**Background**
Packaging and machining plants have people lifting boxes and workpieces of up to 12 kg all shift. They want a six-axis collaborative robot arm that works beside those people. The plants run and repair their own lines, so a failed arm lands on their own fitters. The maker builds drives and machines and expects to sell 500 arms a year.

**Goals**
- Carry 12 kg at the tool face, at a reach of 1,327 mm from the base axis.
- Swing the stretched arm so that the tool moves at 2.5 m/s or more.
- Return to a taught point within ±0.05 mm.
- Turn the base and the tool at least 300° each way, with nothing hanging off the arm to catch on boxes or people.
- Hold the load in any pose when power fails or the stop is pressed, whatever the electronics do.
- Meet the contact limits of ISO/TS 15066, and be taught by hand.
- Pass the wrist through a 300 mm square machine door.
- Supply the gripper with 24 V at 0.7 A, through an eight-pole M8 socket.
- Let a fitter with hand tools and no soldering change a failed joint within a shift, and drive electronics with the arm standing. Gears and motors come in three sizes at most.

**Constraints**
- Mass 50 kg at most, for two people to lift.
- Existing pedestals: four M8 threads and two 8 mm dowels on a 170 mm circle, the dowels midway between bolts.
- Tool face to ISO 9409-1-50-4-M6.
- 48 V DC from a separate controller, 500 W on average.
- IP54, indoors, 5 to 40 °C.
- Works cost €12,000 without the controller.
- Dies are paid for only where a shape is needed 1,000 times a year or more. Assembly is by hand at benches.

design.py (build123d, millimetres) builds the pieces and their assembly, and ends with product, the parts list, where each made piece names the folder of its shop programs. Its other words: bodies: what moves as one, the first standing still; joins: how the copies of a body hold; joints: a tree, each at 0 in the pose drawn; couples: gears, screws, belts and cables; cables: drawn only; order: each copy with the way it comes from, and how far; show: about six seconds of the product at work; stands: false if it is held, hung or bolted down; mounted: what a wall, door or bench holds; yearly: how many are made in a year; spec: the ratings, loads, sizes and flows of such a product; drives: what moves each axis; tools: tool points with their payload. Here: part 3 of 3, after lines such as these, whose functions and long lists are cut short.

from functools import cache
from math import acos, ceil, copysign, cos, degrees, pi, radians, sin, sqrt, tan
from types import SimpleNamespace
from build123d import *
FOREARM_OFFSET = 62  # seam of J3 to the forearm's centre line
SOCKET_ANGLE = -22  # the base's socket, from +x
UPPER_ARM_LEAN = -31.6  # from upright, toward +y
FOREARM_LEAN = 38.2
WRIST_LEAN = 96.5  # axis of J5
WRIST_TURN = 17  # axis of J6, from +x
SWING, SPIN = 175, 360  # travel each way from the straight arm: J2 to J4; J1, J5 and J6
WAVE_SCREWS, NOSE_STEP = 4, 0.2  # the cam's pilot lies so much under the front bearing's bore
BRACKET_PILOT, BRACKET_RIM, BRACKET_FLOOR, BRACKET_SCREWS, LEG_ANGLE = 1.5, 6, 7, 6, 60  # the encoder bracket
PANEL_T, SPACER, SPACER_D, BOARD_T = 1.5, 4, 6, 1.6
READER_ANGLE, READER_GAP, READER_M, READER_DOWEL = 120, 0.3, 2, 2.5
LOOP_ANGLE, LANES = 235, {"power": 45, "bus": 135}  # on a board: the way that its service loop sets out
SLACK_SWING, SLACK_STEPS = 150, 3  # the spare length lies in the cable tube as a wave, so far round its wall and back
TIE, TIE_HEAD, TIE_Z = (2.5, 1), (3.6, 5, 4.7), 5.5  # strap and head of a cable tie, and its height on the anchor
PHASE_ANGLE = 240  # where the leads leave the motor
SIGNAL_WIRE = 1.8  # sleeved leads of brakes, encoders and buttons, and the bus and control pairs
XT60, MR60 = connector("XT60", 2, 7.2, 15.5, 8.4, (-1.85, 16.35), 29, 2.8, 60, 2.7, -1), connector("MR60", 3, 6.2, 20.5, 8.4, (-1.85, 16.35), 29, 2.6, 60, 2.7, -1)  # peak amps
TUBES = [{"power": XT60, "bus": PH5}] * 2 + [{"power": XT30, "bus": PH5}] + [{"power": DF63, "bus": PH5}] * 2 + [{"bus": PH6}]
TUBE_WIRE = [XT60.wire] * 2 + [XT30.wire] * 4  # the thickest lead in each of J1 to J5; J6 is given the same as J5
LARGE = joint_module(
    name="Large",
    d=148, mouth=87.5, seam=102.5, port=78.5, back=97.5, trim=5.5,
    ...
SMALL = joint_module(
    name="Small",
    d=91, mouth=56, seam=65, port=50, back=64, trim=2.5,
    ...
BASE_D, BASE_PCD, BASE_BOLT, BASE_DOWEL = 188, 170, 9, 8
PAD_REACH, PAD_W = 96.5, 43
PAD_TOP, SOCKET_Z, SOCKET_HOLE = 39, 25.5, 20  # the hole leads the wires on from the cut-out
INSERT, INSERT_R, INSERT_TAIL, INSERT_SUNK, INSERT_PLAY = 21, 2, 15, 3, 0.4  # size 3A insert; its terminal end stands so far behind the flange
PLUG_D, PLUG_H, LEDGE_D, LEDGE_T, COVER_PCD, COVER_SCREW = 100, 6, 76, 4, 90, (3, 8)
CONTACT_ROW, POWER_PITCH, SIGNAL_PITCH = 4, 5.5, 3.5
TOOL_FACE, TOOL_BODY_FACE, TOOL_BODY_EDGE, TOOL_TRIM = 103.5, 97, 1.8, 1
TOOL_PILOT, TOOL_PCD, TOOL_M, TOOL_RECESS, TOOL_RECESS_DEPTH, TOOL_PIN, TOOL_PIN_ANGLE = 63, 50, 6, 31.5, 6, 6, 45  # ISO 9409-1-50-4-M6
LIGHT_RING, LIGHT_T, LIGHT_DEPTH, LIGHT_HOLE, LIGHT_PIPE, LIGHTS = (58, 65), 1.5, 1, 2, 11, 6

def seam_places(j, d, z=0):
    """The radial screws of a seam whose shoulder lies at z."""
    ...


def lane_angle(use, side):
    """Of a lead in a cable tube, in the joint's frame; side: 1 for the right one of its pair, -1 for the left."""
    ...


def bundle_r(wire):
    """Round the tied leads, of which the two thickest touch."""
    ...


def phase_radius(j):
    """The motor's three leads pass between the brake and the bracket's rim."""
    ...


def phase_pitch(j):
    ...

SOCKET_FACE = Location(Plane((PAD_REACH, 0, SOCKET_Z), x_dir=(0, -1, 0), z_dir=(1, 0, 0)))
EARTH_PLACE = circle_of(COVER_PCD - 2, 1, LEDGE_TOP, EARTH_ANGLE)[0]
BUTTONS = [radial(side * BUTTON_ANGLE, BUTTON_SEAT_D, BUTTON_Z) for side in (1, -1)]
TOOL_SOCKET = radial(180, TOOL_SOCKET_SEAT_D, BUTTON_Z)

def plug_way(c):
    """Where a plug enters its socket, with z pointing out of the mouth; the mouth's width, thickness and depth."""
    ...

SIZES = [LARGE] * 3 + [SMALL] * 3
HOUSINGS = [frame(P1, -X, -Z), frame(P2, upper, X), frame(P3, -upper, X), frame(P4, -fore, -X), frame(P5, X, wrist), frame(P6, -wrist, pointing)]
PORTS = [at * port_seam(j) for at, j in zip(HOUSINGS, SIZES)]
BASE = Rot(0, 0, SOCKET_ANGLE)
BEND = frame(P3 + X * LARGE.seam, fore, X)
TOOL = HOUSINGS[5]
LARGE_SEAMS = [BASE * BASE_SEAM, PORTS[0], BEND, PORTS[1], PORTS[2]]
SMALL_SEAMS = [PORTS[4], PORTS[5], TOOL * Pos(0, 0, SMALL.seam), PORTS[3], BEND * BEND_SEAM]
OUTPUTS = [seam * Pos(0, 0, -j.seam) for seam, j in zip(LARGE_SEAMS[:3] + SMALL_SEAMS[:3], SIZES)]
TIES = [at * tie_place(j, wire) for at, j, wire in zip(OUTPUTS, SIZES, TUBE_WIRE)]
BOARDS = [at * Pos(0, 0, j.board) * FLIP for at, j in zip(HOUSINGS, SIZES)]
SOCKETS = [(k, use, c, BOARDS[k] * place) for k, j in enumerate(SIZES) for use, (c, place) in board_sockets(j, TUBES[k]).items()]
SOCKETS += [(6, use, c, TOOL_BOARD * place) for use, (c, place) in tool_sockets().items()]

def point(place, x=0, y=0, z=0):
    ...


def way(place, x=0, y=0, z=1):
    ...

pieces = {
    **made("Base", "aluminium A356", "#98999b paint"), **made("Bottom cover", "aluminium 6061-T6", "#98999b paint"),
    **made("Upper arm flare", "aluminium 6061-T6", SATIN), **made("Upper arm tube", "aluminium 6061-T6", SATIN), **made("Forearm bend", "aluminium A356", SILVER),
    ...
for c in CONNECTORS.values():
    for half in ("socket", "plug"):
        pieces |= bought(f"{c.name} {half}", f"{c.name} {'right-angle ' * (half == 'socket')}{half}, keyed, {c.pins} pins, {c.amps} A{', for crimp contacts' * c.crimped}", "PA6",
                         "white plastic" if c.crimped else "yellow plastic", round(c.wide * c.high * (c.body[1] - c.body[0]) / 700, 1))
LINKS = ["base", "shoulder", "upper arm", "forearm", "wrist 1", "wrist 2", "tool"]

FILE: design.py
AXES = ["J1 base", "J2 shoulder", "J3 elbow", "J4 wrist 1", "J5 wrist 2", "J6 wrist 3"]
HOUSED = [LINKS[k] for k in (1, 2, 2, 3, 4, 5)]  # J1 and J2 turn their own housings; their outputs face the base
DRIVEN = [LINKS[k] for k in (0, 1, 3, 4, 5, 6)]
CAPS = ["Large cap-1", "Large cap-2", "Large cap-3", "Small cap-1", "Small cap-2", "Lit cap-1"]
DRIVE_BOARDS = ["Large drive board-1", "Large drive board-2", "Elbow drive board-1", "Small drive board-1", "Small drive board-2", "Lit drive board-1"]
GROMMETS = ["Large grommet-1", "Large grommet-2", "Elbow grommet-1", "Small grommet-1", "Small grommet-2", "Small grommet-3"]
CABLE_TIES = ["Large cable tie-1", "Large cable tie-2", *(f"Small cable tie-{k}" for k in range(1, 5))]
TRIMS = {"Large": [f"Large trim ring-{k}" for k in range(1, 6)], "Small": ["Small trim ring-1", "Small trim ring-2", "Tool trim ring-1", "Small trim ring-3", "Satin trim ring-1"]}
bodies, joins = {name: [] for name in LINKS + [f"J{k} rotor" for k in range(1, 7)]}, []


def numbered(name, count, k=0):
    """The names of the k-th set of count copies."""
    return [f"{name}-{k * count + i + 1}" for i in range(count)]


def put(body, names, source=None, travel=0, **more):
    """A step of assembly; it also gives the copies to their body."""
    names = [names] if isinstance(names, str) else names
    if body:
        bodies[body] += names
    return {"put": names, **({"from": source, "travel": travel} if source else {}), **more}


def group(name, steps):
    return {"group": name, "steps": steps}


def socket_name(k, use, half):
    c = next(c for at, name, c, _ in SOCKETS if (at, name) == (k, use))
    return f"{c.name} {half}-{[(at, name) for at, name, kind, _ in SOCKETS if kind is c].index((k, use)) + 1}"


def board_group(k, body, board, top):
    uses = [use for at, use, _, _ in SOCKETS if at == k]
    joins.extend([socket_name(k, use, "socket"), board, "solder"] for use in uses)
    return group(board, [put(body, board), put(body, [socket_name(k, use, "socket") for use in uses], top, 20)])


def plug_steps(k, body):
    steps = []
    for at, use, c, place in SOCKETS:
        if at == k:
            joins.append([socket_name(k, use, "plug"), socket_name(k, use, "socket"), "press"])  # held by its contacts' springs or its latch, and drawn out by hand
            steps.append(put(body, socket_name(k, use, "plug"), path=[[(plug_way(c)[3] + 0.5) * v for v in way(place, 1, 0, 0)], [40 * v for v in way(place)]]))
    return steps


def joint_steps(k):
    """Joint k, built on the bench: motor, gear, output flange and encoders. The wave generator goes in last, from the toothed end, turned by hand with the brake fed from the bench.
    Only then are the gear's screws drawn tight, crosswise and with the rotor turning, so that the cam centres the stack; the motor's current shows that it runs evenly."""
    j, fixed, output, rotor, tag = SIZES[k], HOUSED[k], DRIVEN[k], f"J{k + 1} rotor", f"J{k + 1} "
    front, back, far = way(HOUSINGS[k]), way(HOUSINGS[k], z=-1), 2 * j.seam

    def one(name):
        return f"{j.name} {name}-{k % 3 + 1}"

    def many(name, count):
        return numbered(f"{j.name} {name}", count, k % 3)

    def unit(source, **members):
        for body, names in members.items():
            bodies[{"fixed": fixed, "output": output, "rotor": rotor}[body]] += [one(name) for name in names]
        return put(None, [one(name) for names in members.values() for name in names], source, far)

    ring_screws = many("ring screw", 2)
    joins.extend([one(a), one(b), kind] for a, b, kind in [
        ("rotor sleeve", "motor shaft", "glue"), ("rotor", "rotor sleeve", "glue"), ("stator", "motor carrier", "glue"), ("front bearing inner ring", "motor shaft", "press"),
        ("rear bearing inner ring", "motor shaft", "press"), ("shaft seal", "end plate", "press"), ("tube seal", "motor shaft", "press"), ("output seal", "output bearing outer ring", "press"),
        ("cable tube", "output flange", "glue"), ("cable bush", "cable tube", "press"), ("carrier dowel", "housing", "press"), ("seam dowel", "output flange", "press"),
        ("tail bearing inner ring", "cable tube", "glue"), ("reader dowel", "encoder bracket", "press")])
    return [
        group(tag + "rotor", [put(rotor, one("motor shaft")), put(rotor, one("rotor sleeve"), back, far), put(rotor, one("rotor"), back, far), put(rotor, one("tube seal"), front, 20),
                              unit(front, fixed=["front bearing outer ring"], rotor=["front bearing inner ring"]), unit(back, fixed=["rear bearing outer ring"], rotor=["rear bearing inner ring"])]),
        group(tag + "end plate", [put(fixed, one("end plate")), put(fixed, one("shaft seal"), front, 20)]),
        group(tag + "bracket", [put(fixed, one("encoder bracket")), put(fixed, one("reader dowel"), front, 50),
                                put(fixed, one("output encoder reader"), front, 50), put(fixed, one("motor encoder reader"), front, 50), put(fixed, many("reader screw", 2), front, 50)]),
        group(tag + "motor", [put(fixed, one("motor carrier")), unit(front, fixed=["stator", "windings"]), put(fixed, one("bearing shim"), front, far), put(None, f"@{tag}rotor", front, far),
                              put(None, f"@{tag}end plate", front, far), unit(back, fixed=["brake"], rotor=["brake disc"]), put(fixed, many("brake screw", 3), back, 40),
                              put(rotor, one("motor encoder ring"), back, 20), put(rotor, ring_screws[0], way(HOUSINGS[k], 1, 0, 0), 30)]),
        group(tag + "flange", [put(output, one("output flange")), put(output, one("cable tube"), front, far), put(output, one("cable bush"), front, 20), put(output, one("seam dowel"), front, 30),
                               put(output, one("wiper ring"), in_place="opened"), put(output, one("seam O-ring"), front, 30)]),
        board_group(k, fixed, DRIVE_BOARDS[k], back),
        group(tag + "joint", [put(fixed, one("housing")), put(fixed, one("carrier dowel"), front, far), put(None, f"@{tag}motor", front, far), put(fixed, one("flexspline"), front, far),
                              unit(front, fixed=["output bearing outer ring", "output bearing rollers"], output=["output bearing inner ring"]), put(fixed, one("output seal"), front, 40),
                              put(output, one("circular spline"), front, far), put(rotor, one("wave generator"), front, 40), put(rotor, many("wave generator screw", WAVE_SCREWS), front, 40),
                              put(fixed, many("gear screw", j.gear_screws), front, far), put(None, f"@{tag}flange", front, far), put(output, many("output screw", j.output_screws), front, 60),
                              put(output, one("output encoder ring"), back, 30), put(output, ring_screws[1], way(HOUSINGS[k], -1, 0, 0), j.d / 2),
                              unit(back, fixed=["tail bearing outer ring"], output=["tail bearing inner ring"]), put(None, f"@{tag}bracket", back, 70),
                              put(fixed, many("bracket screw", BRACKET_SCREWS), back, 70), put(output, TRIMS[j.name][k % 3], front, 20), *anchor_steps(k)]),
    ]


def anchor_steps(k):
    """With the joint's section of the harness drawn through its tube: the anchor, and the tie at the section's mark."""
    body, front, anchor = DRIVEN[k], way(OUTPUTS[k]), f"Harness anchor-{k + 1}"
    joins.append([CABLE_TIES[k], anchor, "tie"])
    return [put(body, numbered("Anchor spacer", 2, k), front, 30), put(body, anchor, front, 30), put(body, numbered("Anchor screw", 2, k), front, 30), put(body, CABLE_TIES[k], in_place="tied")]


def seam_steps(j, k, body, collar):
    """The radial screws of a seam, and the band that is stuck over them; it peels off for service."""
    seam, band = (LARGE_SEAMS if j is LARGE else SMALL_SEAMS)[k], f"{j.name} seam band-{k + 1}"
    joins.append([band, collar, "glue"])
    names = numbered(f"{j.name} seam screw", j.seam_screws, k)
    return [*(put(body, name, way(seam * place), 30) for name, place in zip(names, seam_places(j, j.d))), put(body, band, in_place="opened")]


def output_seam(k):
    return seam_steps(SIZES[k], k % 3, DRIVEN[k], f"{SIZES[k].name} output flange-{k % 3 + 1}")


def collar_steps(body, j, k, tube, collar):
    """A collar bonded into a tube's end, in a jig."""
    seam, dowel = (LARGE_SEAMS if j is LARGE else SMALL_SEAMS)[k], f"{j.name} seam dowel-{k + 1}"
    joins.extend([[collar, tube, "glue"], [dowel, collar, "press"]])
    return [put(body, collar, way(seam), 50), put(body, dowel, way(seam), 30), put(body, f"{j.name} seam O-ring-{k + 1}", way(seam), 30), put(body, TRIMS[j.name][k], way(seam), 20)]


def cap_steps(k):
    """With the harness in place: grommet, gap pad, board, plugs and cap."""
    j, body, back, n = SIZES[k], HOUSED[k], way(HOUSINGS[k], z=-1), k % 3
    bracket, pad = f"{j.name} encoder bracket-{n + 1}", f"Gap pad-{n + 1}" if j is LARGE else f"Small gap pad-{n + 1}"
    joins.extend([[GROMMETS[k], bracket, "snap"], [pad, bracket, "glue"]])
    steps = [put(body, GROMMETS[k], back, 50), put(body, numbered(f"{j.name} board spacer", 3, n), back, 50), put(body, pad, back, 50)]
    cap = put(None, "@lit cap", back, 50) if k == 5 else put(body, CAPS[k], back, 50)
    return [*steps, put(None, "@" + DRIVE_BOARDS[k], back, 50), put(body, numbered(f"{j.name} board screw", 3, n), back, 50), *plug_steps(k, body),
            put(body, f"{j.name} cap gasket-{n + 1}", back, 50), cap, put(body, numbered(f"{j.name} cap screw", 3, n), back, 50)]


def onto(name, seam, side):
    return put(None, "@" + name, way(seam, z=side), 40)


out, rear, up, root = way(TOOL), way(TOOL, z=-1), [0, 0, 1], way(SMALL_SEAMS[4])
joins += [["Forearm sleeve-1", "Forearm tube-1", "glue"], ["Forearm bend-1", "Forearm sleeve-1", "glue"]]
joins += [["Light ring-1", "Lit cap-1", "glue"], ["Tool dowel-1", "Tool body-1", "press"], *([pipe, "Lit cap-1", "glue"] for pipe in numbered("Light pipe", LIGHTS))]

joins += [["Socket lever-1", "Base socket-1", "snap"]]
# Each section of the harness is finished and tested on the bench; nothing is soldered on the arm. It goes through its cable tube from the output side, with its XT plug on or with bare crimped contacts,
#   which click into their DF63 and PH plugs on the service loop. Its other end is drawn through the port on a cord as the seam is closed. The steps list only ties and plugs
order = [
    *(step for k in range(6) for step in joint_steps(k)),
    group("upper arm", [put("upper arm", "Upper arm tube-1"), *(step for k in (3, 4) for step in collar_steps("upper arm", LARGE, k, "Upper arm tube-1", f"Upper arm flare-{k - 2}"))]),
    group("forearm", [put("forearm", "Forearm tube-1"), *collar_steps("forearm", SMALL, 3, "Forearm tube-1", "Forearm adapter-1"), put("forearm", "Forearm sleeve-1", root, 50),
                      put("forearm", "Satin trim ring-1", root, 20), put("forearm", "Forearm bend-1", root, 50), *seam_steps(SMALL, 4, "forearm", "Forearm sleeve-1")]),
    group("lit cap", [put("wrist 2", "Lit cap-1"), put("wrist 2", "Light ring-1", rear, 10), put("wrist 2", numbered("Light pipe", LIGHTS), out, 30)]),
    board_group(6, "tool", "Tool board-1", rear),
    group("tool", [put("tool", "Tool body-1"), put("tool", "Tool dowel-1", out, 20), put("tool", "Tool flange-1", out, 20), put("tool", numbered("Tool flange screw", 4), rear, 50),
                   *(put("tool", name, way(TOOL * place), 20) for name, place in zip(["Button-1", "Button-2", "Tool socket-1"], [*BUTTONS, TOOL_SOCKET])),
                   put("tool", numbered("Tool board spacer", 2), rear, 40), put(None, "@Tool board-1", rear, 40), put("tool", numbered("Tool board screw", 2), rear, 40), *plug_steps(6, "tool")]),
    group("base", [put("base", "Base-1"), put("base", "Bottom cover-1", [0, 0, -1], 20), put("base", numbered("Cover screw", 3), up, 60), put("base", "Earth lug-1", up, 60), put("base", "Earth screw-1", up, 60),
                   put("base", ["Base socket-1", "Socket insert-1"], way(BASE * SOCKET_FACE), 30), put("base", numbered("Socket screw", 2), way(BASE * SOCKET_FACE), 60),
                   put("base", "Socket lever-1", way(BASE * SOCKET_FACE), 20)]),
    group("shoulder", [put(None, "@J2 joint"), onto("upper arm", LARGE_SEAMS[3], -1), *seam_steps(LARGE, 3, "upper arm", "Upper arm flare-1"), onto("J1 joint", LARGE_SEAMS[1], 1), *output_seam(1)]),
    group("hand", [put(None, "@J6 joint"), onto("tool", SMALL_SEAMS[2], 1), *output_seam(5)]),
    put(None, "@base"),
    onto("shoulder", LARGE_SEAMS[0], -1), *output_seam(0),
    onto("J3 joint", LARGE_SEAMS[4], 1), *seam_steps(LARGE, 4, "upper arm", "Upper arm flare-2"),
    onto("forearm", LARGE_SEAMS[2], 1), *output_seam(2),
    onto("J4 joint", SMALL_SEAMS[3], 1), *seam_steps(SMALL, 3, "forearm", "Forearm adapter-1"),
    onto("J5 joint", SMALL_SEAMS[0], 1), *output_seam(3),
    onto("hand", SMALL_SEAMS[1], 1), *output_seam(4),
    *(step for k in range(6) for step in cap_steps(k)),
]

# ================================================================ axes and drives
POSE = [-SOCKET_ANGLE, UPPER_ARM_LEAN, UPPER_ARM_LEAN - FOREARM_LEAN, WRIST_LEAN - FOREARM_LEAN, WRIST_TURN, 0]  # each axis from the middle of its travel
TRAVEL = [SPIN, SWING, SWING, SWING, SPIN, SPIN]  # no hard stops: the controller limits each axis, and keeps the links from meeting
# Each drive counts its joint's turns while the control line is fed, through a stop too, and stores the count as that line falls; unfed, the brake holds the joint there.
joints, couples, drives = [], [], []
for k, (axis, j, at) in enumerate(zip(AXES, SIZES, HOUSINGS)):
    rotor, n = f"J{k + 1} rotor", k % 3 + 1
    joints += [{"name": axis, "type": "hinge", "on": LINKS[k], "moves": LINKS[k + 1], "at": point(at, z=j.spline_back), "axis": way(at, z=-1 if k < 2 else 1), "range": [-TRAVEL[k] - POSE[k], TRAVEL[k] - POSE[k]]},
               {"name": rotor, "type": "hinge", "on": HOUSED[k], "moves": rotor, "at": point(at), "axis": way(at)}]
    couples.append({"follows": rotor, "drive": axis, "ratio": j.ratio, "between": [f"{j.name} wave generator-{n}", f"{j.name} circular spline-{n}"], "unit": True})
    drives.append({"joint": axis, "by": [f"{j.name} stator-{n}", f"{j.name} rotor-{n}"], "rated": j.rated, "peak": j.peak, "speed": j.speed, "brake": True})

# ================================================================ wiring
RED, BLACK, BLUE, GREY, ORANGE, EARTH = "red plastic", "black plastic", "blue plastic", "grey plastic", "orange plastic", "#9ac41e plastic"
HARNESS = [("power", 0.5, RED), ("power", -0.5, BLACK), ("bus", -1.5, GREY), ("bus", 1.5, ORANGE)]  # plug, pin from its middle, colour
TOOL_HARNESS = [("power", -2.5, BLACK), ("bus", -0.5, GREY), ("bus", 2.5, ORANGE)]  # lane, pin from the middle of the PH6, colour: return, bus pair with its screen, control line
CONTACTS, EARTH_CONTACT = [(0, CONTACT_ROW), (POWER_PITCH, CONTACT_ROW), (-SIGNAL_PITCH, -CONTACT_ROW), (1.5 * SIGNAL_PITCH, -CONTACT_ROW)], (-POWER_PITCH, CONTACT_ROW)  # in the base's socket
BASE_LOOP, BASE_LOOP_Z = [(-34, 0), (-34, -32), (16, -32), (16, 0)], 30  # corners of the service loop in the base
TOOL_LOOP, TOOL_LOOP_Z = [(-20, 0), (-20, 20), (0, 20)], 70.5  # and in the tool body
TOOL_CABLE = 2.4  # eight sleeved cores


def spot(place, x=0, y=0, z=0):
    return (place * Pos(x, y, z)).position


def cable(d, colour, corners, radius):
    """A lead along corners (body, point), each rounded as far as its legs allow."""
    legs = [b - a for (_, a), (_, b) in zip(corners, corners[1:])]
    turns = [0, *(tan(radians(a.get_angle(b) / 2)) for a, b in zip(legs, legs[1:])), 0]
    room = [leg.length / max(a + b, 0.001) for leg, a, b in zip(legs, turns, turns[1:])]
    stations = [(*corners[0], legs[0])]
    for i, (body, at) in enumerate(corners[1:-1]):
        before, after = legs[i].normalized(), legs[i + 1].normalized()
        cut = min(radius, room[i], room[i + 1]) * turns[i + 1]
        stations += [(body, at - before * cut, before), (body, at + after * cut, after)]
    stations.append((*corners[-1], legs[-1]))
    kept = [a for a, b in zip(stations, stations[1:]) if (a[1] - b[1]).length > 0.3] + stations[-1:]
    return {"d": d, "finish": colour, "through": [[body, [round(v, 2) for v in at], [round(v, 4) for v in along.normalized()]] for body, at, along in kept]}


def plug_end(k, use, pin=0, turn=False):
    """Where a lead leaves its plug; turn: the corner of its first bend."""
    c, place = next((c, place) for at, name, c, place in SOCKETS if (at, name) == (k, use))
    return spot(place, c.reach + turn * c.bend, c.hand * pin * c.pitch, c.high / 2)


def through_notch(k, use, pin, angle, onward):
    """From a plug through the board's notch at that angle. onward gives the further corners (radius, across, z) from the lead's place in the notch."""
    at = HOUSINGS[k] * Rot(0, 0, angle)
    start, turn = (spot(at.inverse(), *plug_end(k, use, pin, turn)) for turn in (False, True))
    return [(HOUSED[k], spot(at, *corner)) for corner in [start, turn, *onward(turn.X, turn.Y)]]


def through_port(k, use, pin, lane):
    """From a plug past the motor, and into line with the point lane beyond the port."""
    j, lane = SIZES[k], spot(HOUSINGS[k].inverse(), *lane)
    return through_notch(k, "port " + use, pin, 0, lambda x, y: [(x, y, j.board + 1.5 * j.bend), (j.carrier_d / 2 + 1.3 * j.bend, lane.Y, lane.Z)])


def beside(body, course, first, last):
    """The corners of a lead beside a course that it shares with others. It keeps its place in the bundle from the point first on, and fans out to the point last."""
    def carried(aside, points):
        found = []
        for a, b, c in zip(points, points[1:], points[2:]):
            before, after = (b - a).normalized(), (c - b).normalized()
            aside -= before * (aside.dot(before + after) / before.dot(before + after))
            found.append(aside)
        return found

    ahead, back = carried(first - course[0], course), carried(last - course[-1], course[::-1])[::-1]
    return [(body, at) for at in (first, *(course[i + 1] + a + (b - a) * (i / (len(ahead) - 1)) ** 2 for i, (a, b) in enumerate(zip(ahead, back))), last)]


def service_loop(k, use, pin, first):
    """From the point first in the grommet through the board, round over it and into a plug: spare length to draw the plug out and work on it."""
    j, (x, y, height), plug = SIZES[k], SIZES[k].loop_ends[use], plug_end(k, "tube " + use)
    pair = BOARDS[k] * Rot(0, 0, LOOP_ANGLE) * Pos(j.lane * cos(radians(LANES[use])), 0)
    landing = plug + (plug_end(k, "tube " + use, turn=True) - plug) * 0.7
    course = [spot(pair, z=-SPACER - PANEL_T), spot(pair, z=BOARD_T + height), *(spot(BOARDS[k], *corner, BOARD_T + height) for corner in (*j.loop, (x, y))), landing, plug]
    return beside(HOUSED[k], course, first, plug_end(k, "tube " + use, pin))


def through_tube(k, lane, pin, d):
    """From a plug round the service loop, through the grommet, along the cable tube in a slack wave, and through the tie. Between grommet and tie the lead twists as the joint turns."""
    j, use = SIZES[k], lane if lane in TUBES[k] else "bus"
    at, wall = HOUSINGS[k] * Rot(0, 0, lane_angle(lane, copysign(1, TUBES[k][use].hand * pin))), (j.tube_bore - TUBE_WIRE[k]) / 2 - 0.2
    swings = [SLACK_SWING * (1 - abs(n) / SLACK_STEPS) for n in range(-SLACK_STEPS, SLACK_STEPS + 1)]
    wave = [spot(at * Rot(0, 0, swing), wall if swing else j.lane, 0, j.bracket_floor + j.slack_l * n / (2 * SLACK_STEPS)) for n, swing in enumerate(swings)]
    aside = (spot(at, 1) - at.position) * (bundle_r(TUBE_WIRE[k]) - d / 2)
    tied = [(DRIVEN[k], spot(TIES[k], z=z) + aside) for z in (-TIE_Z, TIE[0] / 2)]
    return [*service_loop(k, use, pin, spot(at, j.lane, 0, j.bracket_back + PANEL_T))[::-1], *((HOUSED[k], corner) for corner in wave), *tied]


def from_tie(k, tube, corners, last):
    """On from the tie round a loop of corners in the output's link, to the point last."""
    return tube[:-1] + beside(DRIVEN[k], [spot(TIES[k], z=TIE[0] / 2), *corners], tube[-1][1], last)


def harness(use, pin, colour, contact):
    """One core or pair of each section from the base's socket to the board of J6."""
    wires = [SIGNAL_WIRE] * 5 if use == "bus" else TUBE_WIRE
    tubes = [through_tube(k, use, pin, wires[k]) for k in range(5)]
    lanes = [tube[-1][1] for tube in tubes]
    in_bend, in_upper_arm = spot(BEND.inverse(), *lanes[2]), spot(PORTS[1] * Rot(0, 0, lane_angle(use, copysign(1, pin))), LARGE.tube_bore / 4)
    corner, insert = spot(BEND, in_bend.X, in_bend.Y, FOREARM_OFFSET - in_bend.X), BASE * SOCKET_FACE * Pos(0, 0, -INSERT_TAIL)
    in_base = [*(spot(BASE, *at, BASE_LOOP_Z) for at in [(0, 0), *BASE_LOOP]), spot(BASE, COVER_PCD / 2, 0, SOCKET_Z), spot(insert)]
    return [
        cable(wires[0], colour, from_tie(0, tubes[0], in_base, spot(insert, *contact)), LARGE.bend),
        cable(wires[1], colour, through_port(0, use, pin, lanes[1]) + tubes[1][::-1], LARGE.bend),
        cable(wires[1], colour, through_port(1, use, pin, in_upper_arm) + through_port(2, use, pin, in_upper_arm)[::-1], LARGE.bend),
        cable(wires[2], colour, [*tubes[2], ("forearm", corner), *through_port(3, use, pin, corner)[::-1]], SMALL.bend),
        *(cable(wires[k], colour, tubes[k] + through_port(k + 1, use, pin, lanes[k])[::-1], SMALL.bend) for k in (3, 4)),
    ]


def tool_lead(lane, pin, colour):
    """From the board of J6 to the tool board."""
    d = TUBE_WIRE[5] if lane == "power" else SIGNAL_WIRE
    in_tool = [*(spot(TOOL, *at, TOOL_LOOP_Z) for at in [(0, 0), *TOOL_LOOP]), plug_end(6, "bus", turn=True), plug_end(6, "bus")]
    return cable(d, colour, from_tie(5, through_tube(5, lane, pin, d), in_tool, plug_end(6, "bus", pin)), SMALL.bend)


def joint_leads(k):
    """Motor, brake and encoders, each through a window of the bracket to its plug on the joint's own board."""
    j, leads = SIZES[k], []
    for pin, colour in zip((-1, 0, 1), (RED, BLACK, BLUE)):
        hole = (phase_radius(j), pin * phase_pitch(j))
        leads.append(cable(j.motor.wire, colour, through_notch(k, "motor", pin, PHASE_ANGLE, lambda x, y: [(x, y, j.board + j.bend), (*hole, j.bracket_face - BRACKET_RIM - j.bend), (*hole, j.stack_back - j.winding)]), j.bend))
    face = j.reader_r + j.reader[0] / 2
    for use, colour, r, z in [("brake", BLACK, j.brake_d / 2, j.brake_back + j.brake_l / 4), ("motor encoder", GREY, face, j.tail + j.encoder_t / 2), ("output encoder", GREY, face, j.tube_shoulder - j.encoder_t / 2)]:
        leads.append(cable(SIGNAL_WIRE, colour, through_notch(k, use, 0, READER_ANGLE, lambda x, y: [(x, y, z), (r, y / 3, z)]), j.bend))
    return leads


# Three 48 V lines from the controller enter at the base's socket and pass from board to board:
#   Motor rail (red, with the common return in black): 11 A mean, 40 A peak, limited by the controller; it feeds the six bridges and nothing else. 2.5 mm2 and XT60 as far as J3.
#     There a 15 A fuse guards the wrist's branch of 16 AWG and XT30: 12 A with all three wrist motors at their rating, 23 A for a moment. The DF63 in the tube of J4 feeds two of them,
#     8 A and 15 A, and that of J5 one. The controller's brake resistor lies on the arm's side of its contactors.
#   Control line (orange pair, 24 AWG, PH5): always on, 0.8 A, behind a 2 A fuse in the controller. From it each drive board makes 12 V 0.5 A for its gates, 5 V 0.15 A for its encoders and 3.3 V 0.1 A
#     for its processor; the tool board, behind a 1 A fuse of its own, makes 24 V 0.8 A for the tool and 3.3 V for itself. It takes 0.45 A, and has a return core of its own (black, 24 AWG,
#     sleeved) from the common return on the board of J6, beside the control line's single core on a PH6.
#   Enable line (the orange pair's other core): 1 A, behind a 2 A fuse in the controller. It alone feeds the brake coils, and it holds each gate driver's supply on.
# Bus: a screened CAN pair (grey, on the same PH5) runs through every board to the tool board; a resonator clocks each processor. The screen has a pin and a track of its own on every board,
#   and a contact of its own in the base's socket. It is earthed in the controller only and meets the common return nowhere, so it carries no supply current.
# Twist: in each joint the leads are gripped by the grommet on the board's side and by the tie on the output's side, so no crimp takes twist or pull. A full turn winds up 1 mm of lead in a small joint
#   and 2.5 in a large one; the wave in the tube holds 3 and 9.5 to spare. Beyond each grip lies a service loop, or the run through the next link.
# Each motor: three leads (red, black, blue) to the MOSFET bridge of its joint's board; 22 A rated and 32 A peak on MR60 in J1 to J3, 4.5 and 9 A on MR30 in J4 to J6.
# Each brake: a sleeved pair (black) between the enable line and a low-side switch of that board, with a clamp that drops it fast; it closes by its springs when either opens.
# Each encoder: a sleeved lead of four cores (grey: 5 V, return, clock, data) to that board's processor.
# The two buttons: a sleeved pair each to the tool board's inputs. The M8 socket: eight cores (24 V, return, 2 inputs, 2 outputs, 2 analogue) to the tool board. The light ring: six LEDs on the board of J6, each under a light pipe.
# Earth: from the socket to the lug in the base only; the arm carries nothing over 48 V, and its other links have no earth wire.
# The stop button is on the controller, whose contactors cut the motor rail and the enable line: every gate driver goes dead and every brake closes, whatever the processors do or the motors feed back.
# To free a person without drive power, the controller's release key feeds the enable line with the motor rail still cut. The brake that is picked on the pendant then opens while the tool's hand-guiding button
#   or the pendant's is held, and the bridge shorts that motor's windings, so that a loaded link sinks slowly.
cables = [
    *(section for core, contact in zip(HARNESS, CONTACTS) for section in harness(*core, contact)),
    *(tool_lead(*core) for core in TOOL_HARNESS),
    *(lead for k in range(6) for lead in joint_leads(k)),
    cable(XT60.wire, EARTH, [("base", at) for at in (spot(BASE * SOCKET_FACE, *EARTH_CONTACT, -INSERT_TAIL), spot(BASE * SOCKET_FACE, *EARTH_CONTACT, COVER_PCD / 2 - PAD_REACH),
                                                     spot(BASE * EARTH_PLACE, 0, -22, 2.1), spot(BASE * EARTH_PLACE, 0, -14, 2.1))], LARGE.bend),
    *(cable(SIGNAL_WIRE, BLACK, [("tool", plug_end(6, use)), ("tool", spot(TOOL * place, z=-12))], SMALL.bend) for use, place in zip(("free button", "point button"), BUTTONS)),
    cable(TOOL_CABLE, GREY, [("tool", plug_end(6, "tool socket")), ("tool", spot(TOOL * TOOL_SOCKET, z=-7))], SMALL.bend),
]


def working(swing, upper_lean, fore_lean, spin):
    """The six axes for a flange that faces the floor, from the leans of both arms."""
    return dict(zip(AXES, (round(v, 1) for v in (swing, upper_lean - POSE[1], upper_lean - fore_lean - POSE[2], 90 - fore_lean - POSE[3], 90 - POSE[4], spin))))


OVER, LOW = (15, 95), (35, 125)
product = {
    "name": "Six-axis collaborative robot arm, 12 kg",
    "yearly": 500,
    "pieces": pieces,
    "bodies": bodies,
    "joins": joins,
    "joints": joints,
    "couples": couples,
    "drives": drives,
    "tools": [{"on": "Tool flange-1", "at": point(TOOL, z=TOOL_FACE), "payload_kg": 12}],
    "cables": cables,
    "order": order,
    "show": [{"move": pose, "seconds": seconds} for pose, seconds in [
        (working(-60, *OVER, -180), 1.1), (working(-60, *LOW, -180), 0.5), (working(-60, *OVER, -180), 0.5), (working(60, *OVER, 180), 2),
        (working(60, *LOW, 180), 0.5), (working(60, *OVER, 180), 0.5), (dict.fromkeys(AXES, 0), 1.1)]],
    "stands": False,
    "mounted": ["Base-1"],
    "spec": {"grams": 41000, "volts": 48, "watts": 500, "ip": 54, "mates": [["Base-1", f"PCD {BASE_PCD}"], ["Tool flange-1", f"PCD {TOOL_PCD}"], ["Tool flange-1", f"M{TOOL_M}"]],
             "loads": [{"on": "Tool flange-1", "newtons": 120, "way": [0, 0, -1], "at": point(TOOL, z=TOOL_FACE)}]},
}
